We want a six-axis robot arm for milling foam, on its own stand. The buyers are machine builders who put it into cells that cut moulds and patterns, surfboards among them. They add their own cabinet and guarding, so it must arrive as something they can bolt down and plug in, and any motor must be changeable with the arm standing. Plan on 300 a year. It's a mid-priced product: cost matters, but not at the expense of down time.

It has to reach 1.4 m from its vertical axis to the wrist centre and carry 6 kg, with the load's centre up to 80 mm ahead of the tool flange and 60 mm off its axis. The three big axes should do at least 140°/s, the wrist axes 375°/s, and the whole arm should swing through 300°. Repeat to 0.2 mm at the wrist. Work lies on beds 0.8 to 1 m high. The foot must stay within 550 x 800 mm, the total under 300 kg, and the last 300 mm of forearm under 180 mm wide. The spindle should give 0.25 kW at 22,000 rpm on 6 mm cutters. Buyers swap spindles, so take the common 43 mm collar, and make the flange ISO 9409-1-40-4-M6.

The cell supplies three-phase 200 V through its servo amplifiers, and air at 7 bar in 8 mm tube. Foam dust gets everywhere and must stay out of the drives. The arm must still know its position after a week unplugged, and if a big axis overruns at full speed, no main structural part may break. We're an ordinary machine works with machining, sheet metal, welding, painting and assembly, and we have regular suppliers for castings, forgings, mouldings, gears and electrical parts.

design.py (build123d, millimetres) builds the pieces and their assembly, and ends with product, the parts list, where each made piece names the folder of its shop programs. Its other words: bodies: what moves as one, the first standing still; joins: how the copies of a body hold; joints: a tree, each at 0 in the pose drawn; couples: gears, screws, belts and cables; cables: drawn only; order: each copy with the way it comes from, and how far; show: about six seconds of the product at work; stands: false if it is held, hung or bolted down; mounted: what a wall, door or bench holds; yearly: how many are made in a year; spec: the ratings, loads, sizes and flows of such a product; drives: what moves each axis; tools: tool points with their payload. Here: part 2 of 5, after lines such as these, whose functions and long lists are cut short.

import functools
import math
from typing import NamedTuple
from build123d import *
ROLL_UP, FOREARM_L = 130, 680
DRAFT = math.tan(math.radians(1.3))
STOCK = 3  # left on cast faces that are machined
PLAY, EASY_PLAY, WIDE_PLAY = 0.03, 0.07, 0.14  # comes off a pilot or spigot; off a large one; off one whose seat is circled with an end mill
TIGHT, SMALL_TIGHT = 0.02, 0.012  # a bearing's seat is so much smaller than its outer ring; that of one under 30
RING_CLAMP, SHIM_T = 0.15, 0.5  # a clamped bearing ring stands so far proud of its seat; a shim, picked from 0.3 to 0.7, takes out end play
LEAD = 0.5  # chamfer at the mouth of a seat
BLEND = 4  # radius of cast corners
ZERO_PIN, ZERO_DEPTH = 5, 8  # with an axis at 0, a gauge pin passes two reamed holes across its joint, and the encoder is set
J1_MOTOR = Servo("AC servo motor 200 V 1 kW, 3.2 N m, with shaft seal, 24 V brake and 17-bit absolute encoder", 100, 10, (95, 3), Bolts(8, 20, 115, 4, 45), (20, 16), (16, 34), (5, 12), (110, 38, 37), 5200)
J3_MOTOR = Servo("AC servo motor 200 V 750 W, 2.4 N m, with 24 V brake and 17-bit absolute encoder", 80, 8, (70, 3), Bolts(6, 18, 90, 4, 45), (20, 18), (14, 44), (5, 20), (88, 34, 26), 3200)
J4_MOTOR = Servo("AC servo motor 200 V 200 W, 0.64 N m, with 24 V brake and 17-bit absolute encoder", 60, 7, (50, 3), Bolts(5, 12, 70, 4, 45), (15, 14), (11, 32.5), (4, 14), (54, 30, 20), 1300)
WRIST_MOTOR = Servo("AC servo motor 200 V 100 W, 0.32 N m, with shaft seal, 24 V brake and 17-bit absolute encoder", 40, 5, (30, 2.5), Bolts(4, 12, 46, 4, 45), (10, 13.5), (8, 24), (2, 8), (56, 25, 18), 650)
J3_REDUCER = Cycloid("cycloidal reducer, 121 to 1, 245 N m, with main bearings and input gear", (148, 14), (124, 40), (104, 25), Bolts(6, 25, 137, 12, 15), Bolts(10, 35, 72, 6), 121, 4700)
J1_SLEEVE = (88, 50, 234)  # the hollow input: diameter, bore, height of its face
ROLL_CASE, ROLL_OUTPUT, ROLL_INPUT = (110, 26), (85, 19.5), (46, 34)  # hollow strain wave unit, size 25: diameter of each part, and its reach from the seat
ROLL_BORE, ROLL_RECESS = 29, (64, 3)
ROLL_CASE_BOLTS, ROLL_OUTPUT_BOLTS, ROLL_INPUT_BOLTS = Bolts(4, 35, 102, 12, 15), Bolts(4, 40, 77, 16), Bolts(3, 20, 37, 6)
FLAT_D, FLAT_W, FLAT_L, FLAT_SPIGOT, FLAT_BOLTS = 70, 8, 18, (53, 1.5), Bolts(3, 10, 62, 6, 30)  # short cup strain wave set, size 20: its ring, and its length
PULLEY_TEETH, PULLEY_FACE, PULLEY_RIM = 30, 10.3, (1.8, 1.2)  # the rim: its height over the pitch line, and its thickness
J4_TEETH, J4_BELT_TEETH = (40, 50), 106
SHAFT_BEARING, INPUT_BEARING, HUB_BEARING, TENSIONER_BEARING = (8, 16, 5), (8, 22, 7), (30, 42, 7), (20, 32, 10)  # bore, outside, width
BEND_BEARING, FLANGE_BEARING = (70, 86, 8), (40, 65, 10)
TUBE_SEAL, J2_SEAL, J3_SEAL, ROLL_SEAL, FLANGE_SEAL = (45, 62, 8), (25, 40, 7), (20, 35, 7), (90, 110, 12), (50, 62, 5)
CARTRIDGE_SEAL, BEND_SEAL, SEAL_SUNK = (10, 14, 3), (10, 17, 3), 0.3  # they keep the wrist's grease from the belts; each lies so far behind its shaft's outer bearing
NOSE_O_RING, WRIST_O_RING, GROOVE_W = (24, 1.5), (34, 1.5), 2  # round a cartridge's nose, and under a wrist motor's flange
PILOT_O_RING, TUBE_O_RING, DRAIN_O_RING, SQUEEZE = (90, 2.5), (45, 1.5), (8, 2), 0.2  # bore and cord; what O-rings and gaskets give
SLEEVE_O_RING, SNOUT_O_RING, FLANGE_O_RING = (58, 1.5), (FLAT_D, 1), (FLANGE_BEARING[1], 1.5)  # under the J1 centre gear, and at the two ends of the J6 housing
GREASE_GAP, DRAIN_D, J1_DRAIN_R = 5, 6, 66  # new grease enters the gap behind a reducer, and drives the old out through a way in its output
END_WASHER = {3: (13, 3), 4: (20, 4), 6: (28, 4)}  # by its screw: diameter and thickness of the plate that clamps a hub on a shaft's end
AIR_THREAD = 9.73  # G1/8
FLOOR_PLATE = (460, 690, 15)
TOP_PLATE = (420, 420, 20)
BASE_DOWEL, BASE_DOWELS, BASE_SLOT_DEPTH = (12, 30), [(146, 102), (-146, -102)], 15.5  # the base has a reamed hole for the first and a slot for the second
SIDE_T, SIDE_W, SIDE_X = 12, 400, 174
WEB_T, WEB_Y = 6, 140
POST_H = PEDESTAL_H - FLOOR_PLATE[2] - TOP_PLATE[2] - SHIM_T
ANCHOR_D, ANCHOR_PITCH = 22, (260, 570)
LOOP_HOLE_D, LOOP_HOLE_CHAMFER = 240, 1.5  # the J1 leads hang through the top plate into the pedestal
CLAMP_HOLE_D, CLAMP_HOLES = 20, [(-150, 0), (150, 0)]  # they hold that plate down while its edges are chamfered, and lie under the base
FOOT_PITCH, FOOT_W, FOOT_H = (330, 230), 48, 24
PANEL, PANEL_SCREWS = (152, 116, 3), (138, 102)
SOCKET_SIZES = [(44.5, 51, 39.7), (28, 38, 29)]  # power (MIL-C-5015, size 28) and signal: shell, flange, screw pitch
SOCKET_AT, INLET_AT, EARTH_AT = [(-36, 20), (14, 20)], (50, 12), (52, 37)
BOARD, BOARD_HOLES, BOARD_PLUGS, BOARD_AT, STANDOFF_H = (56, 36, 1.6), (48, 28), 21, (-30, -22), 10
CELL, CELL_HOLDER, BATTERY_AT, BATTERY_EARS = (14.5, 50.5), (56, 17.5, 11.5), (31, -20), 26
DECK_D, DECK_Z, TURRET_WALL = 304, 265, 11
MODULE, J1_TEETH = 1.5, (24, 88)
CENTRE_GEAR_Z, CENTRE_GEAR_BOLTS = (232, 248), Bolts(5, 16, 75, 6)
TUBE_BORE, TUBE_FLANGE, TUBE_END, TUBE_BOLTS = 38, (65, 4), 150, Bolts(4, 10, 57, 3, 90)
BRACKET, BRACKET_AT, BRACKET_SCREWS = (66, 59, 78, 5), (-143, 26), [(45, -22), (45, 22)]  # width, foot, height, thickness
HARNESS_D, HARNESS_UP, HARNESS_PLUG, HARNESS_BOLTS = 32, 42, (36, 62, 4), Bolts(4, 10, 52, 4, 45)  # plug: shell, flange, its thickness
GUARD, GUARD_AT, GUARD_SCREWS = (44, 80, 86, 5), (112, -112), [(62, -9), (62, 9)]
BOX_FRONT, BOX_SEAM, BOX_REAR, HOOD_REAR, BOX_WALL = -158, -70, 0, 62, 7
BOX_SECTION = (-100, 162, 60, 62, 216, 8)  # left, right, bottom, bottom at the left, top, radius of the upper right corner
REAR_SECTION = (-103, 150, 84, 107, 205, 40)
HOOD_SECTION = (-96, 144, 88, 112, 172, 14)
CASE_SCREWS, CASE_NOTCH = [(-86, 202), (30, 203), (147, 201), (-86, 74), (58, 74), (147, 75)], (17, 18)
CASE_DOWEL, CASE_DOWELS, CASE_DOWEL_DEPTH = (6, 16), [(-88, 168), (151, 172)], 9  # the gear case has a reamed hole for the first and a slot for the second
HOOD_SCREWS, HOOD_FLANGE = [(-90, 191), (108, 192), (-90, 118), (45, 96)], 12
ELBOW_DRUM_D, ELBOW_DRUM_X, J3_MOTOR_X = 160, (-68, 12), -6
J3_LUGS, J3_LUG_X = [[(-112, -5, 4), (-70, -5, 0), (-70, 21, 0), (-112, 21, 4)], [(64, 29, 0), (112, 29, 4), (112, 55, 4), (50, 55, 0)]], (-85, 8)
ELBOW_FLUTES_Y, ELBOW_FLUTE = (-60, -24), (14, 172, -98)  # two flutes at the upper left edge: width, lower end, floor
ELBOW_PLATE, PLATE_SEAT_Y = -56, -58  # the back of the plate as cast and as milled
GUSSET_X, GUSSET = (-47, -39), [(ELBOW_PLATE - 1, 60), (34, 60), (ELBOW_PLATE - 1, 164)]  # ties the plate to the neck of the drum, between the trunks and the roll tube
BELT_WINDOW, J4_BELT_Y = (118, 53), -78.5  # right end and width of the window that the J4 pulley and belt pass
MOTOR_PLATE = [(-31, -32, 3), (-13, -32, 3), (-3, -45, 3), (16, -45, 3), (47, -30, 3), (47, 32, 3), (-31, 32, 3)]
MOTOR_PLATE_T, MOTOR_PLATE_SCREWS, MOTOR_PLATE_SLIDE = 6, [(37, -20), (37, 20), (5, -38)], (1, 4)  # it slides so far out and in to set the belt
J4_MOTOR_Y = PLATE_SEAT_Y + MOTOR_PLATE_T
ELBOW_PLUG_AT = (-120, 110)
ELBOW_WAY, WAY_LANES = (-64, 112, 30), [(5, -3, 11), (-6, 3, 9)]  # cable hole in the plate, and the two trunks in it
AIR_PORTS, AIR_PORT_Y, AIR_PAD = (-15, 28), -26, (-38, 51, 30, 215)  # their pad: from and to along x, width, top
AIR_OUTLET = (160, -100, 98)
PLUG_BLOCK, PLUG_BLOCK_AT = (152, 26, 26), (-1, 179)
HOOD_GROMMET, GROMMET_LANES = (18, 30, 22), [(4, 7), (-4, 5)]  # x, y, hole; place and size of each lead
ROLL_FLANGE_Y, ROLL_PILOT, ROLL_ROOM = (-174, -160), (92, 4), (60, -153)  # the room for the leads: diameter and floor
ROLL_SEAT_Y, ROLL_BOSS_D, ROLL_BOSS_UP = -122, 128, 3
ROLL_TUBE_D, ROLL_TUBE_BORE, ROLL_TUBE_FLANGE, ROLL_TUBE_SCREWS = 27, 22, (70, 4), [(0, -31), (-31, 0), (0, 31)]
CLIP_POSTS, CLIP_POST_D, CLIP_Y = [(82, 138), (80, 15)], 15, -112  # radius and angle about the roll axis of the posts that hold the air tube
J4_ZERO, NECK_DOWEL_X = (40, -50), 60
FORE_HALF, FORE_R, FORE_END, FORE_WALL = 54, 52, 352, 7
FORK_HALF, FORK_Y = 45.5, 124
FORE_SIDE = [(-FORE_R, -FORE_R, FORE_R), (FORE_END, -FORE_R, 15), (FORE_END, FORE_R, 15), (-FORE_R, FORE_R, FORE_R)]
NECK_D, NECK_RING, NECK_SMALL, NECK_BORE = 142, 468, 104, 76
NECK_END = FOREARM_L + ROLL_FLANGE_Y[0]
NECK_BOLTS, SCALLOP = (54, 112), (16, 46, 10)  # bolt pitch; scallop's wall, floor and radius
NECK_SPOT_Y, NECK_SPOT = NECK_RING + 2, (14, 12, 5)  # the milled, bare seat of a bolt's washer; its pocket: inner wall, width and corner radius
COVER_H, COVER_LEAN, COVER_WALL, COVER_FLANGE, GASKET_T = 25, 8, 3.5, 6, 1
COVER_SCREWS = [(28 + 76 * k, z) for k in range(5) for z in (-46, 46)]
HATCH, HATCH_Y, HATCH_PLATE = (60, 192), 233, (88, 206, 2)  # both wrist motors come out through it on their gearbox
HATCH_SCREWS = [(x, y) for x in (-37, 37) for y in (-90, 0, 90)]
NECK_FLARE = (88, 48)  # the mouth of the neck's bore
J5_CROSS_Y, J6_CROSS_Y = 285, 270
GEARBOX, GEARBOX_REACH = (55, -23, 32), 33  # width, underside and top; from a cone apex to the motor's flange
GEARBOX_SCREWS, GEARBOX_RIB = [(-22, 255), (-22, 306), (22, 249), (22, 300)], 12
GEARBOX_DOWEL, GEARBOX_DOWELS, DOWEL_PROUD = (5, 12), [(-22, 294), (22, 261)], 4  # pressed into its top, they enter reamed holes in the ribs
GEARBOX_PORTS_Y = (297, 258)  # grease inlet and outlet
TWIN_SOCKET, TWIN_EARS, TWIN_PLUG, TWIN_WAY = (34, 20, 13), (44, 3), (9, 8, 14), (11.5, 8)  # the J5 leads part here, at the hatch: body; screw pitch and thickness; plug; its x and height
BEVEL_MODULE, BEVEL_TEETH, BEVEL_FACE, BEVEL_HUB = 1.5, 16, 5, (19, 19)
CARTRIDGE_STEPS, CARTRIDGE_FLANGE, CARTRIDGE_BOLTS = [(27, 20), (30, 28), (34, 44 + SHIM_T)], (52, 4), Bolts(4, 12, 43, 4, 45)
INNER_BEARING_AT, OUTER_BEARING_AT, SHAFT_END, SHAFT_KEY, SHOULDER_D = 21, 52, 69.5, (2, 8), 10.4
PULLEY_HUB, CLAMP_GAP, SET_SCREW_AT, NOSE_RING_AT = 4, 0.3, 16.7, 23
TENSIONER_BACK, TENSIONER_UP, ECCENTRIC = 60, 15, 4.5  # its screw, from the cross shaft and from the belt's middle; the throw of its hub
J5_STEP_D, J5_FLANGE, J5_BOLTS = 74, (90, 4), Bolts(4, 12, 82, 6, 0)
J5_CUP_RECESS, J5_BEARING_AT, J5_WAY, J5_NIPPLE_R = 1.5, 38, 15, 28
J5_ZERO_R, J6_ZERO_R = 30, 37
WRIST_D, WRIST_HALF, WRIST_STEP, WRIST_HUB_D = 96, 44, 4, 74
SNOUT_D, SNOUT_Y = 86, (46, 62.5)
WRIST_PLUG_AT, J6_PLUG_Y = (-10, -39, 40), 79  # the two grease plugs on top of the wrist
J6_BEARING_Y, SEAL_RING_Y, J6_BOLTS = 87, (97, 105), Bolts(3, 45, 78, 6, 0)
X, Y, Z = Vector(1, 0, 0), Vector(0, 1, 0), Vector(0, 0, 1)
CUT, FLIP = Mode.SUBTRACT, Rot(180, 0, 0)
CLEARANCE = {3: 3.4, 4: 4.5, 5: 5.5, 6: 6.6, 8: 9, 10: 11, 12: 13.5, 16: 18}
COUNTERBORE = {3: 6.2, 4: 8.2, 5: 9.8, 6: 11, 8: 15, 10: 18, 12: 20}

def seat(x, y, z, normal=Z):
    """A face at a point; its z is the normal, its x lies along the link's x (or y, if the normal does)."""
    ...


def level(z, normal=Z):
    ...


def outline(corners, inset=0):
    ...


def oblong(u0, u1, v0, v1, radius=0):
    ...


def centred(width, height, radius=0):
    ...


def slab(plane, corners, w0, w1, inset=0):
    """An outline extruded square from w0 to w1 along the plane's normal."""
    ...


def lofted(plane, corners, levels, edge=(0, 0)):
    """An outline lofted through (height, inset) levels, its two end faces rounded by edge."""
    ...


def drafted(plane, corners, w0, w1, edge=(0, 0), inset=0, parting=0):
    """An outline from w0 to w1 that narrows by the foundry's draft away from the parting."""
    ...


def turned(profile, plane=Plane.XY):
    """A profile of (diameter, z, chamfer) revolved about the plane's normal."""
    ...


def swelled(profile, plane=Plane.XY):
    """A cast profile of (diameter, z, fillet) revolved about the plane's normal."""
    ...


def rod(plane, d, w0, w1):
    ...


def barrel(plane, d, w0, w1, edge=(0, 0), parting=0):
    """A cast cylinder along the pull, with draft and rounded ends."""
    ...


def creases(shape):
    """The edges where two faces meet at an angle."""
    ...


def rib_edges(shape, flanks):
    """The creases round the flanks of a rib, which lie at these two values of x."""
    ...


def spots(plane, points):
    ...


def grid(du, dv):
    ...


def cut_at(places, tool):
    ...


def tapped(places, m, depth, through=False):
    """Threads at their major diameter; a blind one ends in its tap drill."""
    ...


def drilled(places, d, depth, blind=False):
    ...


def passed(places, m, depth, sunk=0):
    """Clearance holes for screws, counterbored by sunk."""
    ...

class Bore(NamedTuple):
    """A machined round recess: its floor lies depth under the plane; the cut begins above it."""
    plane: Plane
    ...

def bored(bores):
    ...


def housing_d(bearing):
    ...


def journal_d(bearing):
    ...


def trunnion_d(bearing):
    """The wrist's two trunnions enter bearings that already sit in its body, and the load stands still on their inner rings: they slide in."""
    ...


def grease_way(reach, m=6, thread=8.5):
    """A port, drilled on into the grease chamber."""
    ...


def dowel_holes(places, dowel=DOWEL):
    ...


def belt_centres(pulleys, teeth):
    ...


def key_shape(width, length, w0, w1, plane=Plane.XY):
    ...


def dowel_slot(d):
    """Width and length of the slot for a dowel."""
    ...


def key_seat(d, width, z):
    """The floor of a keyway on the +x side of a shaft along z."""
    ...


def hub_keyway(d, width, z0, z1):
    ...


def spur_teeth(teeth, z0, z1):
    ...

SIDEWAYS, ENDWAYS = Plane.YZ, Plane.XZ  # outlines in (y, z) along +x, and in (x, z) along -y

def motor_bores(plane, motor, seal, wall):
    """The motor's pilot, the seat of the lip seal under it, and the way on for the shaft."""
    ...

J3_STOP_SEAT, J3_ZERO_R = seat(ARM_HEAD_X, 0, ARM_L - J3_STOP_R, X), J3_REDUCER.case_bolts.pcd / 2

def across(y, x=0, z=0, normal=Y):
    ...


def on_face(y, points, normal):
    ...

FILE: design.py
def box_section(left, right, bottom, bottom_left, top, radius):
    """The elbow box seen from the front, crowned by its draft."""
    return [(left, bottom_left, 8), (0, bottom, 0), (right, bottom + right * DRAFT, 8), (right, top - right * DRAFT, radius), (0, top, 200), (left, top + left * DRAFT, 8)]


def box_loft(first, second, y0, y1, inset=0):
    """A part of the box between two sections, each (y, sizes), drawn out from y0 to y1."""
    sizes = lambda y: [a + (b - a) * (y - first[0]) / (second[0] - first[0]) for a, b in zip(first[1], second[1])]
    return Solid.make_loft([ENDWAYS.offset(-y) * outline(box_section(*sizes(y)), inset) for y in (y0, y1)], ruled=True)


SEAM, REAR, HOOD_END = (BOX_SEAM, BOX_SECTION), (BOX_REAR, REAR_SECTION), (HOOD_REAR, HOOD_SECTION)
J3_SEAT, J3_MOTOR_SEAT = seat(ELBOW_DRUM_X[0], 0, 0, -X), seat(J3_MOTOR_X, 0, 0, X)
J4_OFFSET = belt_centres(J4_TEETH, J4_BELT_TEETH)
MOTOR_PLATE_SEAT, J4_MOTOR_SEAT, ROLL_TUBE_SEAT = across(PLATE_SEAT_Y, J4_OFFSET, ROLL_UP), across(J4_MOTOR_Y, J4_OFFSET, ROLL_UP), across(PLATE_SEAT_Y, 0, ROLL_UP)
WINDOW_SEAT, WAY_SEAT, BLOCK_SEAT = across(BOX_SEAM, 0, ROLL_UP, -Y), across(BOX_SEAM, *ELBOW_WAY[:2], -Y), across(PLATE_SEAT_Y, *PLUG_BLOCK_AT)
BLOCK_ROW = PLUG_BLOCK[1] / 4
BLOCK_SCREWS = [(way * (PLUG_BLOCK[0] / 2 - 8), -BLOCK_ROW) for way in (-1, 1)]
J3_NIPPLE = seat(ELBOW_DRUM_X[0] + J3_REDUCER.body[1] + 2, 0, 2 - ELBOW_DRUM_D / 2, -Z)
AIR_PORT_SEATS = [seat(x, AIR_PORT_Y, AIR_PAD[3] - STOCK) for x in AIR_PORTS]
AIR_OUTLET_SEAT = seat(*AIR_OUTLET, X)
ELBOW_BORES = [Bore(J3_SEAT, ELBOW_DRUM_D + 2, 0, ELBOW_DRUM_X[0] - J3_LUG_X[0] + 1), Bore(J3_SEAT, J3_REDUCER.body[0], J3_REDUCER.body[1] + GREASE_GAP, lead=1, fit=True),
               Bore(J3_MOTOR_SEAT, 112, 0, STOCK + 1), *motor_bores(J3_MOTOR_SEAT, J3_MOTOR, J3_SEAL, J3_MOTOR_X - ELBOW_DRUM_X[0] - J3_REDUCER.body[1]),
               Bore(WAY_SEAT, ELBOW_WAY[2], 15, lead=1), Bore(ROLL_TUBE_SEAT, ROLL_TUBE_FLANGE[0] + 2, 0, STOCK),
               *[Bore(plane, 18, 0, 8) for plane in AIR_PORT_SEATS], Bore(J3_NIPPLE, 14, 0, STOCK)]
BLOCK_FIELD, J4_FIELD = centred(PLUG_BLOCK[0] + 4, PLUG_BLOCK[1] + 2, 6), oblong(-35.5, 49, -47, 33, 6)
WINDOW_FIELD = oblong(-BELT_WINDOW[1] / 2, BELT_WINDOW[0], -BELT_WINDOW[1] / 2, BELT_WINDOW[1] / 2, BELT_WINDOW[1] / 2)


@functools.cache
def elbow_form():
    left, right = BOX_SECTION[0] - 10, BOX_SECTION[1] + 4
    plan = [(left, BOX_SEAM - 3), (0, BOX_SEAM - 5.5), (right, BOX_SEAM - 2), (right, BOX_REAR + 2), (0, BOX_REAR + 5.5), (left, BOX_REAR + 3)]
    with BuildPart() as form:
        add(box_loft(SEAM, REAR, BOX_SEAM - 6, BOX_REAR + 6))
        add(slab(Plane.XY, plan, 0, 300), mode=Mode.INTERSECT)
        add(barrel(SIDEWAYS, ELBOW_DRUM_D, ELBOW_DRUM_X[0] - STOCK, ELBOW_DRUM_X[1], (2, 5)))
        add(drafted(SIDEWAYS, [(BOX_SEAM + 1, 20), (BOX_REAR - 1, 20), (BOX_REAR - 1, 104), (BOX_SEAM + 1, 76)], ELBOW_DRUM_X[0] + 1, ELBOW_DRUM_X[1] - 6))
        add([drafted(SIDEWAYS, lug, *J3_LUG_X) for lug in J3_LUGS])
        start, end, breadth, top = AIR_PAD
        add(drafted(SIDEWAYS, oblong(AIR_PORT_Y - breadth / 2, AIR_PORT_Y + breadth / 2, top - 20, top, BLEND + 1), start, end, (3, 3)))
        width, low, floor = ELBOW_FLUTE
        add([drafted(SIDEWAYS, oblong(y - width / 2, y + width / 2, low, 230, 6), left, floor, parting=left) for y in ELBOW_FLUTES_Y], mode=CUT)
    return form.part


@functools.cache
def elbow_rooms():
    """The motor room behind the plate, and the two ends of the drum."""
    with BuildPart() as room:
        add(box_loft(SEAM, REAR, ELBOW_PLATE, BOX_REAR + 8, BOX_WALL + 1))
        add(rod(SIDEWAYS, ELBOW_DRUM_D + 2, ELBOW_DRUM_X[0] - 10, ELBOW_DRUM_X[1]), mode=CUT)
        add(slab(SIDEWAYS, GUSSET, *GUSSET_X), mode=CUT)
        fillet(rib_edges(room.part, GUSSET_X), 3)
        add([rod(across(0, x, z), 20, ELBOW_PLATE - 1, ELBOW_PLATE + 6) for x, z in CASE_SCREWS], mode=CUT)
        add([rod(across(0, x, z), 19, ELBOW_PLATE - 1, BOX_REAR + 9) for x, z in HOOD_SCREWS], mode=CUT)
    reducer = barrel(J3_SEAT, J3_REDUCER.body[0] - 2 * STOCK, -J3_REDUCER.body[1] - STOCK, STOCK + 1, (4, 0), STOCK + 1)
    motor = barrel(SIDEWAYS, 124, J3_MOTOR_X + STOCK, ELBOW_DRUM_X[1] + 1, (4, 0), ELBOW_DRUM_X[1] + 1)
    return room.part, reducer, motor


ELBOW_FRONT_FIELD, ELBOW_REAR_FIELD = oblong(-120, 175, 48, 230), oblong(-120, 175, ELBOW_DRUM_D / 2 + 1, 230)


def make_elbow_housing():
    with BuildPart() as elbow:
        add(elbow_form())
        add(elbow_rooms(), mode=CUT)
        add([slab(ENDWAYS, ELBOW_FRONT_FIELD, -BOX_SEAM, 12 - BOX_SEAM), slab(ENDWAYS, ELBOW_REAR_FIELD, -BOX_REAR - 8, -BOX_REAR),
             slab(BLOCK_SEAT, BLOCK_FIELD, 0, STOCK), slab(MOTOR_PLATE_SEAT, J4_FIELD, 0, STOCK), slab(WINDOW_SEAT, WINDOW_FIELD, -15, 0)], mode=CUT)
        bored(ELBOW_BORES)
        tapped(J3_REDUCER.case_bolts.on(J3_SEAT), 6, 13)
        tapped(J3_MOTOR.bolts.on(J3_MOTOR_SEAT), 6, 11.5)
        tapped(spots(MOTOR_PLATE_SEAT, MOTOR_PLATE_SCREWS), 5, PLATE_SEAT_Y - BOX_SEAM, through=True)
        tapped(spots(BLOCK_SEAT, BLOCK_SCREWS) + spots(ROLL_TUBE_SEAT, ROLL_TUBE_SCREWS), 4, PLATE_SEAT_Y - BOX_SEAM, through=True)
        drilled([seat(ELBOW_DRUM_X[0], 0, J3_ZERO_R, -X).location], ZERO_PIN, ZERO_DEPTH, blind=True)
        tapped(on_face(BOX_SEAM, CASE_SCREWS, -Y), 6, 12)
        dowel_holes(on_face(BOX_SEAM, CASE_DOWELS, -Y), CASE_DOWEL)
        tapped(on_face(BOX_REAR, HOOD_SCREWS, Y), 5, 12)
        tapped([plane.location for plane in AIR_PORT_SEATS], AIR_THREAD, 15, through=True)
        cut_at([J3_NIPPLE.location], grease_way(18))
    return elbow.part


ROLL_FRONT = seat(0, BOX_FRONT, ROLL_UP, -Y)
ROLL_SEAT, ROLL_BOSS = across(ROLL_SEAT_Y, 0, ROLL_UP), across(ROLL_SEAT_Y + ROLL_BOSS_UP, 0, ROLL_UP)
CLIP_SEATS = [Plane(across(CLIP_Y, 0, ROLL_UP).location * Rot(0, 0, -angle) * Pos(radius, 0)) for radius, angle in CLIP_POSTS]
ELBOW_PLUG_SEAT = seat(BOX_SECTION[0] + 2.5, *ELBOW_PLUG_AT, -X)
CASE_BORES = [Bore(ROLL_BOSS, ROLL_BOSS_D - 8, 0, STOCK), Bore(ROLL_BOSS, ROLL_CASE[0], ROLL_BOSS_UP, lead=LEAD, fit=True),
              Bore(ROLL_SEAT, ROLL_SEAL[0] + 2, ROLL_SEAT_Y - BOX_FRONT - ROLL_SEAL[2] + 1), *[Bore(plane, CLIP_POST_D + 1, 0, STOCK) for plane in CLIP_SEATS],
              Bore(ROLL_FRONT, ROLL_SEAL[1], ROLL_SEAL[2], lead=LEAD, fit=True),
              Bore(ELBOW_PLUG_SEAT, HARNESS_PLUG[1] + 2, 0, 4), Bore(ELBOW_PLUG_SEAT, HARNESS_PLUG[0] + 1, 12), Bore(AIR_OUTLET_SEAT, 18, 0, STOCK)]


CASE_PARTING, CASE_FACE = -BOX_SEAM - STOCK, ENDWAYS.offset(-BOX_FRONT)
CASE_SLOT_FLOOR = across(BOX_SEAM - CASE_DOWEL_DEPTH, *CASE_DOWELS[1])


def case_notch(x, z):
    """The recess for a screw's head; it is open toward the nearest edge, or toward both at a corner."""
    reach = lambda is_open: CASE_NOTCH[0] * (1.5 if is_open else 0.5)
    return oblong(x - reach(x < BOX_SECTION[0] + 20), x + reach(x > BOX_SECTION[1] - 20), z - reach(z < ROLL_UP), z + reach(z > ROLL_UP), CASE_NOTCH[0] / 2 - 0.5)


@functools.cache
def gear_case_form():
    return drafted(ENDWAYS, box_section(*BOX_SECTION), CASE_PARTING, -BOX_FRONT, (0, 4), parting=CASE_PARTING)


@functools.cache
def gear_case_room():
    with BuildPart() as room:
        add(drafted(ENDWAYS, [(x, z, r + 8) for x, z, r in box_section(*BOX_SECTION)], CASE_PARTING, -BOX_FRONT - BOX_WALL - 1, inset=BOX_WALL, parting=CASE_PARTING))
        add([barrel(across(BOX_FRONT, x, z), 27, 0, 94) for x, z in CASE_SCREWS], mode=CUT)
        add([barrel(across(BOX_FRONT, x, z), 19, 0, 94) for x, z in CASE_DOWELS], mode=CUT)
        fillet([edge for edge in creases(room.part) if abs((edge % 0.5).Y) > 0.9], 3)
        fillet(room.faces().sort_by(Axis.Y)[0].edges(), 2)
        for plane, d in ((ROLL_BOSS, ROLL_BOSS_D), *[(plane, CLIP_POST_D) for plane in CLIP_SEATS]):
            add(barrel(plane, d, BOX_FRONT - plane.origin.Y, 2, (0, 2), BOX_FRONT - plane.origin.Y), mode=CUT)
        add(barrel(ROLL_BOSS, ROLL_SEAL[0] + 2 - 2 * STOCK, BOX_FRONT - ROLL_BOSS.origin.Y, 3, parting=3))
    return room.part


def make_gear_case():
    with BuildPart() as case:
        add(gear_case_form())
        add(gear_case_room(), mode=CUT)
        split(bisect_by=across(BOX_SEAM), keep=Keep.BOTTOM)
        bored(CASE_BORES)
        add([slab(CASE_FACE, case_notch(x, z), -CASE_NOTCH[1], 1) for x, z in CASE_SCREWS], mode=CUT)
        passed(on_face(BOX_FRONT + CASE_NOTCH[1], CASE_SCREWS, -Y), 6, BOX_SEAM - BOX_FRONT - CASE_NOTCH[1])
        drilled(on_face(BOX_SEAM, CASE_DOWELS[:1], Y), CASE_DOWEL[0], CASE_DOWEL_DEPTH, blind=True)
        add(key_shape(*dowel_slot(CASE_DOWEL[0]), 0, CASE_DOWEL_DEPTH, CASE_SLOT_FLOOR), mode=CUT)
        tapped(HARNESS_BOLTS.on(ELBOW_PLUG_SEAT), 4, 9, through=True)
        tapped([AIR_OUTLET_SEAT.location], AIR_THREAD, 8, through=True)
        tapped(ROLL_CASE_BOLTS.on(ROLL_SEAT), 4, 10.5)
        tapped([plane.location for plane in CLIP_SEATS], 4, 9)
        drilled(spots(ROLL_FRONT, [J4_ZERO]), ZERO_PIN, ZERO_PIN, blind=True)
    return case.part


HOOD_BORES = [Bore(across(BOX_REAR + HOOD_FLANGE, x, z), 11, 0, HOOD_REAR - HOOD_FLANGE) for x, z in HOOD_SCREWS]
GROMMET_SEAT = seat(*HOOD_GROMMET[:2], REAR_SECTION[2] + 3.5, -Z)
GROMMET_BORES = [Bore(GROMMET_SEAT, HOOD_GROMMET[2] + 8, 0, 4), Bore(GROMMET_SEAT, HOOD_GROMMET[2], 8)]


@functools.cache
def hood_form():
    with BuildPart() as form:
        add(box_loft(REAR, HOOD_END, BOX_REAR - STOCK, HOOD_REAR))
        fillet(form.faces().sort_by(Axis.Y)[-1].edges(), 4)
    return form.part


@functools.cache
def hood_room():
    with BuildPart() as room:
        add(box_loft(REAR, HOOD_END, BOX_REAR - STOCK, HOOD_REAR - 5, 5.5))
        add([barrel(across(HOOD_REAR, x, z, -Y), 26, 0, HOOD_REAR + 6) for x, z in HOOD_SCREWS], mode=CUT)
    return room.part


def make_elbow_hood():
    with BuildPart() as hood:
        add(hood_form())
        add(hood_room(), mode=CUT)
        split(bisect_by=across(BOX_REAR), keep=Keep.TOP)
        bored(HOOD_BORES + GROMMET_BORES)
        passed(on_face(BOX_REAR + HOOD_FLANGE, HOOD_SCREWS, Y), 5, HOOD_FLANGE)
    return hood.part


# ---------------------------------------------------------------- forearm and its covers
def cheek(way, y=0):
    """The machined outer face of the left (-1) or right (1) side."""
    return seat(way * FORE_HALF, y, 0, X * way)


NECK_SEAT, HATCH_SEAT = across(NECK_END), seat(0, HATCH_Y, HATCH_PLATE[2] - FORE_R, -Z)
NECK_SCREWS = on_face(NECK_SPOT_Y, grid(*NECK_BOLTS), -Y)
NECK_SPOTS = [oblong(*sorted((way * NECK_SPOT[0], way * NECK_D / 2)), NECK_SPOT_Y - NECK_SPOT[1], NECK_SPOT_Y, NECK_SPOT[2]) for way in (-1, 1)]
SLING_SEAT = seat(0, NECK_RING + 26, NECK_D / 2 - 2)  # takes a lifting eye, and is plugged in use
CARTRIDGE_SEATS = [cheek(-1, J5_CROSS_Y), cheek(1, J6_CROSS_Y), cheek(1)]

TENSIONER_SEATS = [plane.shift_origin(plane.from_local_coords((-TENSIONER_BACK, TENSIONER_UP))) for plane in CARTRIDGE_SEATS[:2]]
# The gearbox locates its two cartridges, so they pass the cheeks with room. The two seats of the bend axis are cut in line, in one clamping.
BEND_BORES = [Bore(cheek(-1), J5_STEP_D, 12, lead=LEAD, fit=True), Bore(cheek(1), CARTRIDGE_STEPS[2][0], 12, lead=LEAD, fit=True)]
FOREARM_BORES = [*BEND_BORES, *[Bore(plane, CARTRIDGE_STEPS[2][0] + 1, 12, lead=LEAD) for plane in CARTRIDGE_SEATS[:2]],
                 Bore(NECK_SEAT, NECK_D + 4, 0, STOCK + 3), Bore(NECK_SEAT, ROLL_PILOT[0], ROLL_PILOT[1] + 1, lead=LEAD, fit=True), Bore(SLING_SEAT, 20, 0, STOCK)]
NECK_STOCK = STOCK + 1
HATCH_FIELD = centred(HATCH_PLATE[0] + 2, HATCH_PLATE[1] + 2, 8)
GEARBOX_L = J5_CROSS_Y - J6_CROSS_Y + 2 * GEARBOX_REACH
GEARBOX_SEAT, GEARBOX_FIELD = seat(0, (J5_CROSS_Y + J6_CROSS_Y) / 2, GEARBOX[2], -Z), centred(GEARBOX[0] + 2, GEARBOX_L + 4, 7.5)
FORK_FIELD, NECK_DOWEL = oblong(-FORK_HALF, FORK_HALF, -FORE_R - 24, FORK_Y - 4, 12), across(NECK_END, NECK_DOWEL_X).location


def scallop(way_x, way_z):
    """One of the four recesses for the neck's bolts; its floor runs out toward the forearm."""
    wall, floor, radius = SCALLOP
    section = lambda y, rise: ENDWAYS.offset(-y) * outline([(way_x * (wall + rise), way_z * (floor + rise), radius), (way_x * 90, way_z * (floor + rise - 2)), (way_x * 90, way_z * 90), (way_x * (wall + rise - 2), way_z * 90)][::way_x * way_z])
    return Solid.make_loft([section(NECK_RING, 0), section(FORE_END + 2, 3)], ruled=True)


@functools.cache
def forearm_form():
    half, fork = FORE_HALF + STOCK, FORK_HALF - STOCK
    plan = [(-half, -60), (-fork, -60), (-fork, FORK_Y, 6), (fork, FORK_Y, 6), (fork, -60), (half, -60), (half, FORE_END + 1), (-half, FORE_END + 1)]
    with BuildPart() as form:
        add(drafted(Plane.XY, plan, -FORE_R - 1, FORE_R + 1))
        add(slab(SIDEWAYS, FORE_SIDE, -half - 1, half + 1), mode=Mode.INTERSECT)
        add(swelled([(0, FORE_END - 14), (NECK_SMALL - 4, FORE_END - 14), (NECK_D, NECK_RING - 6, 60), (NECK_D, NECK_END + 9), (0, NECK_END + 9)], across(0)))
        add(drafted(Plane.XY, oblong(-NECK_D, NECK_D, -NECK_D, NECK_END + NECK_STOCK), -NECK_D, NECK_D), mode=Mode.INTERSECT)
        add([scallop(i, j) for i in (-1, 1) for j in (-1, 1)], mode=CUT)
        fillet([edge for edge in creases(form.part) if abs((edge @ 0.5).Y - FORE_END) < 0.1 and (edge @ 0.5).cross(Y).length < FORE_HALF], 3)
        fillet([edge for edge in creases(form.part) if abs((edge @ 0.5).X) < FORK_HALF + 3 and (edge @ 0.5).Y < FORK_Y + 3], 2)
    return form.part


@functools.cache
def forearm_room():
    section = centred(2 * FORK_HALF - 1, 2 * (FORE_R - FORE_WALL), 15)
    with BuildPart() as room:
        add(lofted(ENDWAYS, section, [(FORE_WALL + 3 - FORE_END, 0), (-FORK_Y - FORE_WALL - 1, 0)], (6, 4)))
        mouth, end = FORE_END - FORE_WALL - 9, NECK_END + STOCK + 3
        add(turned([(0, mouth), (NECK_FLARE[0], mouth), (NECK_BORE, mouth + NECK_FLARE[1]), (NECK_BORE, end), (0, end)], across(0)))
        add(slab(HATCH_SEAT, centred(*HATCH, 8), -12, STOCK))
        for (x, y0), (_, y1) in (GEARBOX_SCREWS[:2], GEARBOX_SCREWS[2:]):
            half = GEARBOX_RIB / 2
            add(drafted(Plane.XY, oblong(x - half, x + half, y0 - half, y1 + half, half - 1), GEARBOX[2] - 2, FORE_R, parting=FORE_R), mode=CUT)
    return room.part


def make_forearm():
    with BuildPart() as forearm:
        add(forearm_form())
        add(forearm_room(), mode=CUT)
        add([slab(SIDEWAYS, oblong(-60, FORE_END + 2, -60, 60), way * FORE_HALF, way * (FORE_HALF + 6)) for way in (-1, 1)], mode=CUT)
        add([slab(HATCH_SEAT, HATCH_FIELD, 0, STOCK), slab(GEARBOX_SEAT, GEARBOX_FIELD, 0, STOCK), slab(Plane.XY, FORK_FIELD, -FORE_R - 1, FORE_R + 1)], mode=CUT)
        bored(FOREARM_BORES)
        add([slab(Plane.XY, pocket, way * SCALLOP[1], way * NECK_D / 2) for pocket in NECK_SPOTS for way in (-1, 1)], mode=CUT)
        passed(NECK_SCREWS, 8, NECK_END - NECK_SPOT_Y)
        for plane in CARTRIDGE_SEATS:
            tapped(CARTRIDGE_BOLTS.on(plane), 4, 10, through=True)
        tapped(J5_BOLTS.on(cheek(-1)), 4, 10, through=True)
        for way in (-1, 1):
            tapped(spots(cheek(way), [p for p in COVER_SCREWS if p[0] < FORK_Y]), 4, 10, through=True)
            tapped(spots(cheek(way), [p for p in COVER_SCREWS if p[0] > FORK_Y]), 4, 8.5)
        tapped(spots(HATCH_SEAT, HATCH_SCREWS) + [plane.location for plane in TENSIONER_SEATS], 4, 10, through=True)
        tapped([SLING_SEAT.location], 8, 14)
        tapped([seat(x, y, GEARBOX[2], -Z).location for x, y in GEARBOX_SCREWS], 5, 11.5)
        drilled([seat(x, y, GEARBOX[2], -Z).location for x, y in GEARBOX_DOWELS], GEARBOX_DOWEL[0], DOWEL_PROUD + 1, blind=True)
        dowel_holes([NECK_DOWEL])
        drilled(on_face(NECK_END, [J4_ZERO], Y), ZERO_PIN + 1.5, NECK_END - NECK_RING)
        drilled(spots(cheek(1), [(0, J5_ZERO_R)]), ZERO_PIN, 12)
    return forearm.part


COVER_BORES = [Bore(seat(y, z, COVER_FLANGE), COUNTERBORE[4] + 0.8, 0, COVER_H) for y, z in COVER_SCREWS]


COVER_RIM = -2  # as cast


@functools.cache
def cover_form():
    """The belt cover lies on z = 0 with the wrist centre at its origin."""
    return lofted(Plane.XY, FORE_SIDE, [(z, COVER_LEAN * z / COVER_H) for z in (COVER_RIM, COVER_H)], (0, 5))


@functools.cache
def cover_room():
    with BuildPart() as room:
        add(lofted(Plane.XY, FORE_SIDE, [(z, COVER_LEAN * z / COVER_H + COVER_WALL + 0.2) for z in (COVER_RIM, COVER_H - COVER_WALL)], (0, 2)))
        add([barrel(seat(y, z, COVER_H, -Z), 16, 0, COVER_H + 4) for y, z in COVER_SCREWS], mode=CUT)
    return room.part


def make_side_cover():
    with BuildPart() as cover:
        add(cover_form())
        add(cover_room(), mode=CUT)
        split(bisect_by=Plane.XY)
        bored(COVER_BORES)
        passed(spots(level(COVER_FLANGE), COVER_SCREWS), 4, COVER_FLANGE)
    return cover.part


# ---------------------------------------------------------------- wrist body
WRIST_LEFT, WRIST_RIGHT, SNOUT = seat(-WRIST_HALF, 0, 0, -X), seat(WRIST_HALF, 0, 0, X), across(-SNOUT_Y[1], normal=-Y)
J5_RING_X = WRIST_HALF - BEND_BEARING[2]  # the inner face of the bend housing
J5_SET_AT = J5_RING_X + J5_CUP_RECESS - FLAT_L  # where the ring of the J5 reducer seats
J5_FLOOR, WRIST_OUTLET = WRIST_LEFT.offset(J5_SET_AT - WRIST_HALF), seat(*WRIST_PLUG_AT)
J6_CARTRIDGE_SEAT = across(-FORE_HALF, normal=-Y)
WRIST_BORES = [Bore(WRIST_LEFT, housing_d(BEND_BEARING), BEND_BEARING[2], lead=LEAD, fit=True),
               Bore(WRIST_LEFT.offset(-BEND_BEARING[2]), BEND_BEARING[1] - 4, FLAT_W + 3),
               Bore(WRIST_LEFT.offset(-BEND_BEARING[2] - FLAT_W - 3), FLAT_D, J5_RING_X - FLAT_W - 3 - J5_SET_AT, lead=LEAD, fit=True),
               Bore(WRIST_RIGHT, housing_d(HUB_BEARING), HUB_BEARING[2], lead=LEAD, fit=True),
               Bore(WRIST_RIGHT.offset(-HUB_BEARING[2]), HUB_BEARING[1] - 3.5, 1), Bore(WRIST_RIGHT.offset(-HUB_BEARING[2] - 1), 31, WRIST_HALF + 7),
               Bore(SNOUT, FLAT_SPIGOT[0], SNOUT_Y[1] - FORE_HALF, lead=LEAD, fit=True),
               Bore(J6_CARTRIDGE_SEAT, CARTRIDGE_STEPS[2][0], 28, lead=LEAD, fit=True), Bore(J6_CARTRIDGE_SEAT.offset(-28), 30.5, FORE_HALF - 28), Bore(WRIST_OUTLET, 11, 0, STOCK)]
WRIST_SIDE = [(-SNOUT_Y[0] - 6, -40), (WRIST_D / 2, -WRIST_D / 2 - 4, 46), (WRIST_D / 2, WRIST_D / 2 + 4, 46), (-SNOUT_Y[0] - 6, 40)]


@functools.cache
def wrist_form():
    with BuildPart() as form:
        add(slab(SIDEWAYS, WRIST_SIDE, -WRIST_HALF - STOCK, WRIST_STEP + 0.1))
        fillet(form.faces().sort_by(Axis.X)[-1].edges(), BLEND + 1)
        add(drafted(Plane.XY, oblong(-WRIST_HALF - STOCK, WRIST_STEP, -SNOUT_Y[0] - 5, WRIST_D), -WRIST_D, WRIST_D), mode=Mode.INTERSECT)
        add(rod(SIDEWAYS, WRIST_HUB_D, 0, WRIST_D))
        add(swelled([(0, 0), (60, 0), (60, SNOUT_Y[0] - 1, 3), (SNOUT_D, SNOUT_Y[0], 3), (SNOUT_D, WRIST_D), (0, WRIST_D)], ENDWAYS))
        add(drafted(Plane.XY, oblong(-WRIST_D, WRIST_HALF + STOCK, -SNOUT_Y[1] - STOCK, WRIST_D), -WRIST_D, WRIST_D), mode=Mode.INTERSECT)
    return form.part


def make_wrist_body():
    with BuildPart() as wrist:
        add(wrist_form())
        for face in (WRIST_LEFT, WRIST_RIGHT, SNOUT):
            split(bisect_by=face, keep=Keep.BOTTOM)
        bored(WRIST_BORES)
        tapped(FLAT_BOLTS.on(J5_FLOOR) + FLAT_BOLTS.on(SNOUT) + J6_BOLTS.on(SNOUT), 3, 7)
        tapped(CARTRIDGE_BOLTS.on(J6_CARTRIDGE_SEAT), 4, 9.5)
        drilled([J5_FLOOR.location], 9, 8)  # grease passes from the J5 reducer to the mitre gears, and leaves at the top
        cut_at([WRIST_OUTLET.location], grease_way(29))
        drilled(spots(WRIST_RIGHT, [(0, J5_ZERO_R)]), ZERO_PIN, ZERO_DEPTH, blind=True)
    return wrist.part


# ================================================================ plates and sheet
def make_floor_plate():
    with BuildPart() as plate:
        add(slab(Plane.XY, centred(*FLOOR_PLATE[:2], 5), 0, FLOOR_PLATE[2]))
        drilled(spots(level(FLOOR_PLATE[2]), grid(*ANCHOR_PITCH)), ANCHOR_D, FLOOR_PLATE[2])
    return plate.part


def make_top_plate():
    with BuildPart() as plate:
        add(slab(Plane.XY, centred(*TOP_PLATE[:2], 5), 0, TOP_PLATE[2]))
        drilled([level(TOP_PLATE[2]).location], LOOP_HOLE_D, TOP_PLATE[2])
        chamfer(plate.edges().filter_by(GeomType.CIRCLE).group_by(SortBy.RADIUS)[-1], LOOP_HOLE_CHAMFER)
        drilled(spots(level(TOP_PLATE[2]), CLAMP_HOLES), CLAMP_HOLE_D, TOP_PLATE[2])
        tapped(spots(level(TOP_PLATE[2]), grid(*FOOT_PITCH)), 16, TOP_PLATE[2], through=True)
        drilled(spots(level(TOP_PLATE[2]), BASE_DOWELS), BASE_DOWEL[0], TOP_PLATE[2])
    return plate.part


def make_side_plate():
    with BuildPart() as plate:
        add(slab(Plane.XY, centred(SIDE_W, POST_H), 0, SIDE_T))
    return plate.part


def make_web_plate():
    with BuildPart() as plate:
        add(slab(Plane.XY, centred(2 * SIDE_X, POST_H), 0, WEB_T))
    return plate.part


PANEL_FACE = level(PANEL[2])
SOCKET_SCREWS = [(x + u, y + v) for (x, y), (*_, pitch) in zip(SOCKET_AT, SOCKET_SIZES) for u, v in grid(pitch, pitch)]
STANDOFFS = [(BOARD_AT[0] + u, BOARD_AT[1] + v) for u, v in grid(*BOARD_HOLES)]
BATTERY_SCREWS = [(BATTERY_AT[0], BATTERY_AT[1] + way * BATTERY_EARS / 2) for way in (-1, 1)]
STANDOFF_D = 4.2


def make_connector_plate():
    with BuildPart() as plate:
        add(slab(Plane.XY, centred(*PANEL[:2], 6), 0, PANEL[2]))
        passed(spots(PANEL_FACE, grid(*PANEL_SCREWS)), 4, PANEL[2])
        passed(spots(PANEL_FACE, [EARTH_AT]), 5, PANEL[2])
        for place, (shell, *_) in zip(spots(PANEL_FACE, SOCKET_AT), SOCKET_SIZES):
            drilled([place], shell, PANEL[2])
        drilled(spots(PANEL_FACE, STANDOFFS), STANDOFF_D, PANEL[2])
        for points, m in ((SOCKET_SCREWS + BATTERY_SCREWS, 3), ([INLET_AT], AIR_THREAD)):
            tapped(spots(PANEL_FACE, points), m, PANEL[2], through=True)
    return plate.part


def make_battery_board():
    with BuildPart() as board:
        add(slab(Plane.XY, centred(*BOARD[:2]), 0, BOARD[2]))
        drilled(spots(level(BOARD[2]), grid(*BOARD_HOLES)), 3.2, BOARD[2])
    return board.part


ANGLE_CORNER = 5


def angle_bracket(width, foot, height, t, screws):
    """A foot along +x and an upright at x = 0, bent to a radius of one thickness."""
    with BuildPart() as angle:
        add(slab(ENDWAYS, [(0, 0, 2 * t), (foot, 0), (foot, t), (t, t, t), (t, height), (0, height)], -width / 2, width / 2))
        fillet(angle.edges().filter_by(Axis.Z).group_by(Axis.X)[-1] + angle.edges().filter_by(Axis.X).group_by(Axis.Z)[-1], ANGLE_CORNER)
        passed(spots(level(t), screws), 5, t)
    return angle.part


BRACKET_PLUG_SEAT = seat(0, 0, HARNESS_UP, -X)


def make_harness_bracket():
    with BuildPart() as bracket:
        add(angle_bracket(*BRACKET, BRACKET_SCREWS))
        drilled([BRACKET_PLUG_SEAT.location], HARNESS_PLUG[0] + 1, BRACKET[3])
        tapped(HARNESS_BOLTS.on(BRACKET_PLUG_SEAT), 4, BRACKET[3], through=True)
    return bracket.part


def make_plug_guard():
    return angle_bracket(*GUARD, GUARD_SCREWS)


def make_access_plate():
    with BuildPart() as plate:
        add(slab(Plane.XY, centred(*HATCH_PLATE[:2], 7), 0, HATCH_PLATE[2]))
        passed(spots(level(HATCH_PLATE[2]), HATCH_SCREWS), 4, HATCH_PLATE[2])
    return plate.part


def make_motor_plate():
    """It carries the J4 motor, and slides on its slots to set the belt."""
    (out, back), width, face = MOTOR_PLATE_SLIDE, CLEARANCE[5], level(MOTOR_PLATE_T)
    with BuildPart() as plate:
        add(slab(Plane.XY, MOTOR_PLATE, 0, MOTOR_PLATE_T))
        drilled([face.location], J4_MOTOR.pilot[0] + 0.2, MOTOR_PLATE_T)
        add([key_shape(width, width + out + back, 0, MOTOR_PLATE_T, seat(u + (back - out) / 2, v, 0)) for u, v in MOTOR_PLATE_SCREWS], mode=CUT)
        tapped(J4_MOTOR.bolts.on(face), J4_MOTOR.bolts.m, MOTOR_PLATE_T, through=True)
    return plate.part


@functools.cache
def make_end_washer(m):
    """It bears on the hub, clear of the shaft's end, and stays flat under the screw's full preload."""
    d, thick = END_WASHER[m]
    with BuildPart() as washer:
        add(rod(Plane.XY, d, 0, thick))
        passed([level(thick).location], m, thick)
    return washer.part


def make_cover_gasket():
    with BuildPart() as gasket:
        add(slab(Plane.XY, FORE_SIDE, 0, GASKET_T))
        add(slab(Plane.XY, FORE_SIDE, 0, GASKET_T, COVER_WALL + 1), mode=CUT)
        add([rod(seat(y, z, 0), 11, 0, GASKET_T) for y, z in COVER_SCREWS])
        passed(spots(level(GASKET_T), COVER_SCREWS), 4, GASKET_T)
    return gasket.part


# ================================================================ turned pieces: profiles of (diameter, z, chamfer)
EDGE = 0.3  # chamfer on small pieces


def tip_d(teeth):
    return MODULE * (teeth + 2)


# ---------------------------------------------------------------- stop pins; z runs from the seat of the sleeve
def stop_pin(stop):
    d, foot, tip = stop.d + TIGHT, -stop.well[1] - stop.grip, stop.sleeve[1]
    return [(0, foot), (d, foot, 1), (d, tip, 1), (0, tip)]


@functools.cache
def make_stop_pin(stop):
    with BuildPart() as pin:
        add(turned(stop_pin(stop)))
    return pin.part


# ---------------------------------------------------------------- J1; z is the height above the base's face
CABLE_TUBE = [(TUBE_BORE, TUBE_END, 1), (TUBE_SEAL[0] - PLAY, TUBE_END, 1.5), (TUBE_SEAL[0] - PLAY, DECK_Z), (TUBE_FLANGE[0], DECK_Z, LEAD),
              (TUBE_FLANGE[0], DECK_Z + TUBE_FLANGE[1], LEAD), (TUBE_BORE, DECK_Z + TUBE_FLANGE[1], 2)]


def make_cable_tube():
    with BuildPart() as tube:
        add(turned(CABLE_TUBE))
        passed(TUBE_BOLTS.on(level(DECK_Z + TUBE_FLANGE[1])), TUBE_BOLTS.m, TUBE_FLANGE[1])
    return tube.part


SUNK = {3: 3.5, 4: 5, 5: 5.5, 6: 7.5}  # depth of a counterbore
GEAR_SEAL_Z = CENTRE_GEAR_Z[1] - TUBE_SEAL[2]
CENTRE_GEAR = [(J1_SLEEVE[1] + 4, J1_SLEEVE[2]), (J1_SLEEVE[0], J1_SLEEVE[2]), (J1_SLEEVE[0], CENTRE_GEAR_Z[0], LEAD), (tip_d(J1_TEETH[1]), CENTRE_GEAR_Z[0], LEAD),
               (tip_d(J1_TEETH[1]), CENTRE_GEAR_Z[1], LEAD), (TUBE_SEAL[1], CENTRE_GEAR_Z[1], LEAD), (TUBE_SEAL[1], GEAR_SEAL_Z), (J1_SLEEVE[1] + 4, GEAR_SEAL_Z)]
GEAR_SEAT, SLEEVE_GLAND = level(J1_SLEEVE[2], -Z), SLEEVE_O_RING[1] * (1 - SQUEEZE)


def make_centre_gear():
    inner, outer = (sum(SLEEVE_O_RING) + way * GROOVE_W for way in (-1, 1))
    with BuildPart() as gear:
        add(turned(CENTRE_GEAR))
        add(turned([(inner, 0), (outer, 0), (outer, -SLEEVE_GLAND), (inner, -SLEEVE_GLAND)], GEAR_SEAT), mode=CUT)
        spur_teeth(J1_TEETH[1], *CENTRE_GEAR_Z)
        passed(CENTRE_GEAR_BOLTS.on(level(CENTRE_GEAR_Z[1])), 5, CENTRE_GEAR_Z[1] - J1_SLEEVE[2], SUNK[5])
    return gear.part


J1_PINION_Z = (J1_MOTOR.land[1], J1_MOTOR.shaft[1] + CLAMP_GAP)  # from the motor's flange
J1_PINION = [(J1_MOTOR.shaft[0], J1_PINION_Z[0], EDGE), (tip_d(J1_TEETH[0]), J1_PINION_Z[0], LEAD), (tip_d(J1_TEETH[0]), J1_PINION_Z[1], LEAD), (J1_MOTOR.shaft[0], J1_PINION_Z[1], EDGE)]


def make_motor_pinion():
    with BuildPart() as pinion:
        add(turned(J1_PINION))
        spur_teeth(J1_TEETH[0], *J1_PINION_Z)
        hub_keyway(J1_MOTOR.shaft[0], J1_MOTOR.key[0], *J1_PINION_Z)
    return pinion.part


# ---------------------------------------------------------------- J4; z is the elbow's y
ROLL_NOSE, ROLL_OUTPUT_Y = ROLL_FLANGE_Y[0] - ROLL_PILOT[1], ROLL_SEAT_Y - ROLL_OUTPUT[1]
ROLL_TAIL = ROLL_OUTPUT_Y + ROLL_RECESS[1] - 0.5
ROLL_SHAFT = [(ROLL_ROOM[0], ROLL_NOSE, 2), (ROLL_PILOT[0] - WIDE_PLAY, ROLL_NOSE, LEAD), (ROLL_PILOT[0] - WIDE_PLAY, ROLL_FLANGE_Y[0]), (NECK_D, ROLL_FLANGE_Y[0], LEAD), (NECK_D, ROLL_FLANGE_Y[1], LEAD),
              (ROLL_SEAL[0], ROLL_FLANGE_Y[1]), (ROLL_SEAL[0], ROLL_OUTPUT_Y, 1.5), (ROLL_RECESS[0] - PLAY, ROLL_OUTPUT_Y), (ROLL_RECESS[0] - PLAY, ROLL_TAIL, LEAD),
              (ROLL_BORE + 1, ROLL_TAIL, 1), (ROLL_BORE + 1, ROLL_ROOM[1], 1), ROLL_ROOM]


def make_roll_shaft():
    front, thick = level(ROLL_FLANGE_Y[0], -Z), ROLL_FLANGE_Y[1] - ROLL_FLANGE_Y[0]
    with BuildPart() as shaft:
        add(turned(ROLL_SHAFT))
        tapped(spots(front, grid(*NECK_BOLTS)), 8, thick, through=True)
        passed(ROLL_OUTPUT_BOLTS.on(level(ROLL_NOSE, -Z)), 4, ROLL_OUTPUT_Y - ROLL_NOSE, ROLL_PILOT[1])
        dowel_holes(spots(front, [(NECK_DOWEL_X, 0)]))
        drilled(spots(front, [J4_ZERO]), ZERO_PIN, thick)
    return shaft.part


ROLL_TUBE_BACK = PLATE_SEAT_Y + ROLL_TUBE_FLANGE[1]
ROLL_TUBE = [(ROLL_TUBE_BORE, ROLL_ROOM[1], LEAD), (ROLL_TUBE_D, ROLL_ROOM[1], LEAD), (ROLL_TUBE_D, PLATE_SEAT_Y - 3), (BELT_WINDOW[1] - WIDE_PLAY, PLATE_SEAT_Y - 3, LEAD), (BELT_WINDOW[1] - WIDE_PLAY, PLATE_SEAT_Y),
             (ROLL_TUBE_FLANGE[0], PLATE_SEAT_Y, LEAD), (ROLL_TUBE_FLANGE[0], ROLL_TUBE_BACK, LEAD), (ROLL_TUBE_BORE, ROLL_TUBE_BACK, 2)]


def make_roll_tube():
    """It stands still in the reducer's spinning bore, and guards the wrist leads."""
    with BuildPart() as tube:
        add(turned(ROLL_TUBE))
        passed(spots(level(ROLL_TUBE_BACK), ROLL_TUBE_SCREWS), 4, ROLL_TUBE_FLANGE[1])
    return tube.part


# ---------------------------------------------------------------- shafts of the mitre gears; z runs from the cone's apex
SHAFT_D, HUB_AT = SHAFT_BEARING[0], OUTER_BEARING_AT + SHAFT_BEARING[2]
STUB_AT, COLLAR_AT = GEARBOX_REACH - WRIST_MOTOR.shaft[1], BEVEL_HUB[1] + SHIM_T
BEVEL_KEY_AT, KEY_AT, END_THREAD, SHAFT_WAY = (STUB_AT + COLLAR_AT) / 2, SHAFT_END - 1 - SHAFT_KEY[1] / 2, 8, 12
BEVEL_SHAFT = [(0, STUB_AT), (SHAFT_D - PLAY / 3, STUB_AT, EDGE), (SHAFT_D - PLAY / 3, COLLAR_AT), (SHOULDER_D, COLLAR_AT), (SHOULDER_D, INNER_BEARING_AT), (SHAFT_D, INNER_BEARING_AT), (SHAFT_D, SHAFT_END, EDGE), (0, SHAFT_END)]


def shaft_keyway(d, key, z):
    add(key_shape(*key, 0, d, key_seat(d, key[0], z)), mode=CUT)


def make_bevel_shaft():
    with BuildPart() as shaft:
        add(turned(BEVEL_SHAFT))
        for z in (BEVEL_KEY_AT, KEY_AT):
            shaft_keyway(SHAFT_D, SHAFT_KEY, z)
        tapped([level(SHAFT_END).location], 3, END_THREAD)
    return shaft.part


def bearing_bores(bearing, seal, way, first, start, end):
    """The inside of a housing for two bearings and the lip seal between them, from its outer face back to its inner."""
    outside, width = housing_d(bearing), bearing[2]
    floor = HUB_AT - width - SEAL_SUNK - seal[2]
    return [(outside, end, EDGE), (outside, HUB_AT - width), (seal[1], HUB_AT - width, EDGE), (seal[1], floor), (way, floor), (way, first + width), (outside, first + width), (outside, start, EDGE)]


(NOSE_D, NOSE_AT), (_, JOURNAL_AT), (BARREL_D, BARREL_AT) = CARTRIDGE_STEPS
CARTRIDGE_END = FORE_HALF + CARTRIDGE_FLANGE[1]
CARTRIDGE = [(NOSE_D - PLAY, NOSE_AT, LEAD), (NOSE_D - PLAY, JOURNAL_AT), (trunnion_d(HUB_BEARING), JOURNAL_AT, EDGE), (trunnion_d(HUB_BEARING), BARREL_AT), (BARREL_D - PLAY, BARREL_AT, EDGE), (BARREL_D - PLAY, FORE_HALF),
             (CARTRIDGE_FLANGE[0], FORE_HALF, EDGE), (CARTRIDGE_FLANGE[0], CARTRIDGE_END, EDGE), *bearing_bores(SHAFT_BEARING, CARTRIDGE_SEAL, SHAFT_WAY, INNER_BEARING_AT, NOSE_AT, CARTRIDGE_END)]
NOSE_GLAND, WRIST_GLAND = (cord * (1 - SQUEEZE) for _, cord in (NOSE_O_RING, WRIST_O_RING))
NOSE_GROOVE = (NOSE_D - 2 * NOSE_GLAND, NOSE_RING_AT - GROOVE_W / 2, NOSE_RING_AT + GROOVE_W / 2)  # its floor, from and to


def make_cartridge():
    """The two that enter the gearbox carry an O-ring in the groove."""
    floor, start, end = NOSE_GROOVE
    with BuildPart() as cartridge:
        add(turned(CARTRIDGE))
        add(turned([(floor, start), (NOSE_D, start), (NOSE_D, end), (floor, end)]), mode=CUT)
        passed(CARTRIDGE_BOLTS.on(level(CARTRIDGE_END)), 4, CARTRIDGE_FLANGE[1])
    return cartridge.part


SPACER_AT = INNER_BEARING_AT + SHAFT_BEARING[2]
SPACER = [(SHAFT_D + 0.1, SPACER_AT), (CARTRIDGE_SEAL[0], SPACER_AT, EDGE), (CARTRIDGE_SEAL[0], OUTER_BEARING_AT, EDGE), (SHAFT_D + 0.1, OUTER_BEARING_AT)]


def make_bearing_spacer():
    """The end screw clamps both inner rings through it, so that its pull doesn't pass the balls. The lip seal runs on its ground outside."""
    with BuildPart() as spacer:
        add(turned(SPACER))
    return spacer.part


# ---------------------------------------------------------------- belt tensioner; z runs from the cheek
BELT_AT = HUB_AT + PULLEY_HUB + PULLEY_RIM[1] + PULLEY_FACE / 2
TENSIONER_Z = tuple(BELT_AT - FORE_HALF + way * TENSIONER_BEARING[2] / 2 for way in (-1, 1))
TENSIONER_HUB = [(0, 0), (TENSIONER_BEARING[0] + 4, 0, EDGE), (TENSIONER_BEARING[0] + 4, TENSIONER_Z[0], EDGE), (journal_d(TENSIONER_BEARING), TENSIONER_Z[0]),
                 (journal_d(TENSIONER_BEARING), TENSIONER_Z[1], LEAD), (0, TENSIONER_Z[1])]


def make_tensioner_hub():
    """A pin in the small hole turns it about its screw, which then clamps it; its throw takes up 1.5 to 4.6 of the belt's length."""
    with BuildPart() as hub:
        add(turned(TENSIONER_HUB))
        passed([seat(-ECCENTRIC, 0, TENSIONER_Z[1]).location], 4, TENSIONER_Z[1], SUNK[4])
        drilled([seat(ECCENTRIC + 1, 0, TENSIONER_Z[1]).location], 3.5, 6, blind=True)
    return hub.part


# ---------------------------------------------------------------- gearbox of the two wrist motors, in the forearm's frame
J5_MOTOR_SEAT, J6_MOTOR_SEAT = across(J5_CROSS_Y + GEARBOX_REACH), across(J6_CROSS_Y - GEARBOX_REACH, normal=-Y)
GEARBOX_SECTION = oblong(-GEARBOX[0] / 2, GEARBOX[0] / 2, *GEARBOX[1:])
GEARBOX_BORES = [*[Bore(plane, WRIST_MOTOR.pilot[0], GEARBOX_L / 2, lead=LEAD, fit=True) for plane in (J5_MOTOR_SEAT, J6_MOTOR_SEAT)],
                 *[Bore(plane.offset(GEARBOX[0] / 2 - FORE_HALF), NOSE_D, GEARBOX[0] / 2 - 5, lead=1, fit=True) for plane in CARTRIDGE_SEATS[:2]]]

GEARBOX_HEADS = [seat(x, y, GEARBOX[1], -Z).location for x, y in GEARBOX_SCREWS]
GEARBOX_NIPPLE, GEARBOX_OUTLET = (seat(0, y, GEARBOX[1], -Z) for y in GEARBOX_PORTS_Y)
TWIN_SEAT, TWIN_SCREWS = seat(0, GEARBOX_SEAT.origin.Y, GEARBOX[1], -Z), [(way * TWIN_EARS[0] / 2, 0) for way in (-1, 1)]


def make_wrist_gearbox():
    """Its top is dowelled and screwed to two bare ribs in the forearm, which take the motors' torque, heat and earth.
    Its sides stand 0.5 clear of the cartridges' shoulders, so these seat on the cheeks alone, and a mesh that is shimmed once is the same after a refit."""
    inner, outer = (sum(WRIST_O_RING) + way * GROOVE_W for way in (-1, 1))
    with BuildPart() as gearbox:
        add(slab(J6_MOTOR_SEAT, GEARBOX_SECTION, -GEARBOX_L, 0))
        bored(GEARBOX_BORES)
        tapped(WRIST_MOTOR.bolts.on(J5_MOTOR_SEAT) + WRIST_MOTOR.bolts.on(J6_MOTOR_SEAT), 4, 8.5)
        cut_at([J5_MOTOR_SEAT.location, J6_MOTOR_SEAT.location], turned([(inner, 0), (outer, 0), (outer, -WRIST_GLAND), (inner, -WRIST_GLAND)]))
        passed(GEARBOX_HEADS, 5, GEARBOX[2] - GEARBOX[1])
        drilled(spots(level(GEARBOX[2]), GEARBOX_DOWELS), GEARBOX_DOWEL[0], GEARBOX_DOWEL[1] - DOWEL_PROUD + 0.5, blind=True)
        tapped(spots(TWIN_SEAT, TWIN_SCREWS), 3, 7)
        tapped([GEARBOX_NIPPLE.location, GEARBOX_OUTLET.location], 6, 10, through=True)
    return gearbox.part


# ---------------------------------------------------------------- J5; z runs from the wrist centre to the left
J5_CUP_AT, J5_OUTER_AT, J5_SHAFT_START = J5_RING_X + J5_CUP_RECESS, HUB_AT - INPUT_BEARING[2], J5_BEARING_AT - (SHAFT_END - HUB_AT)
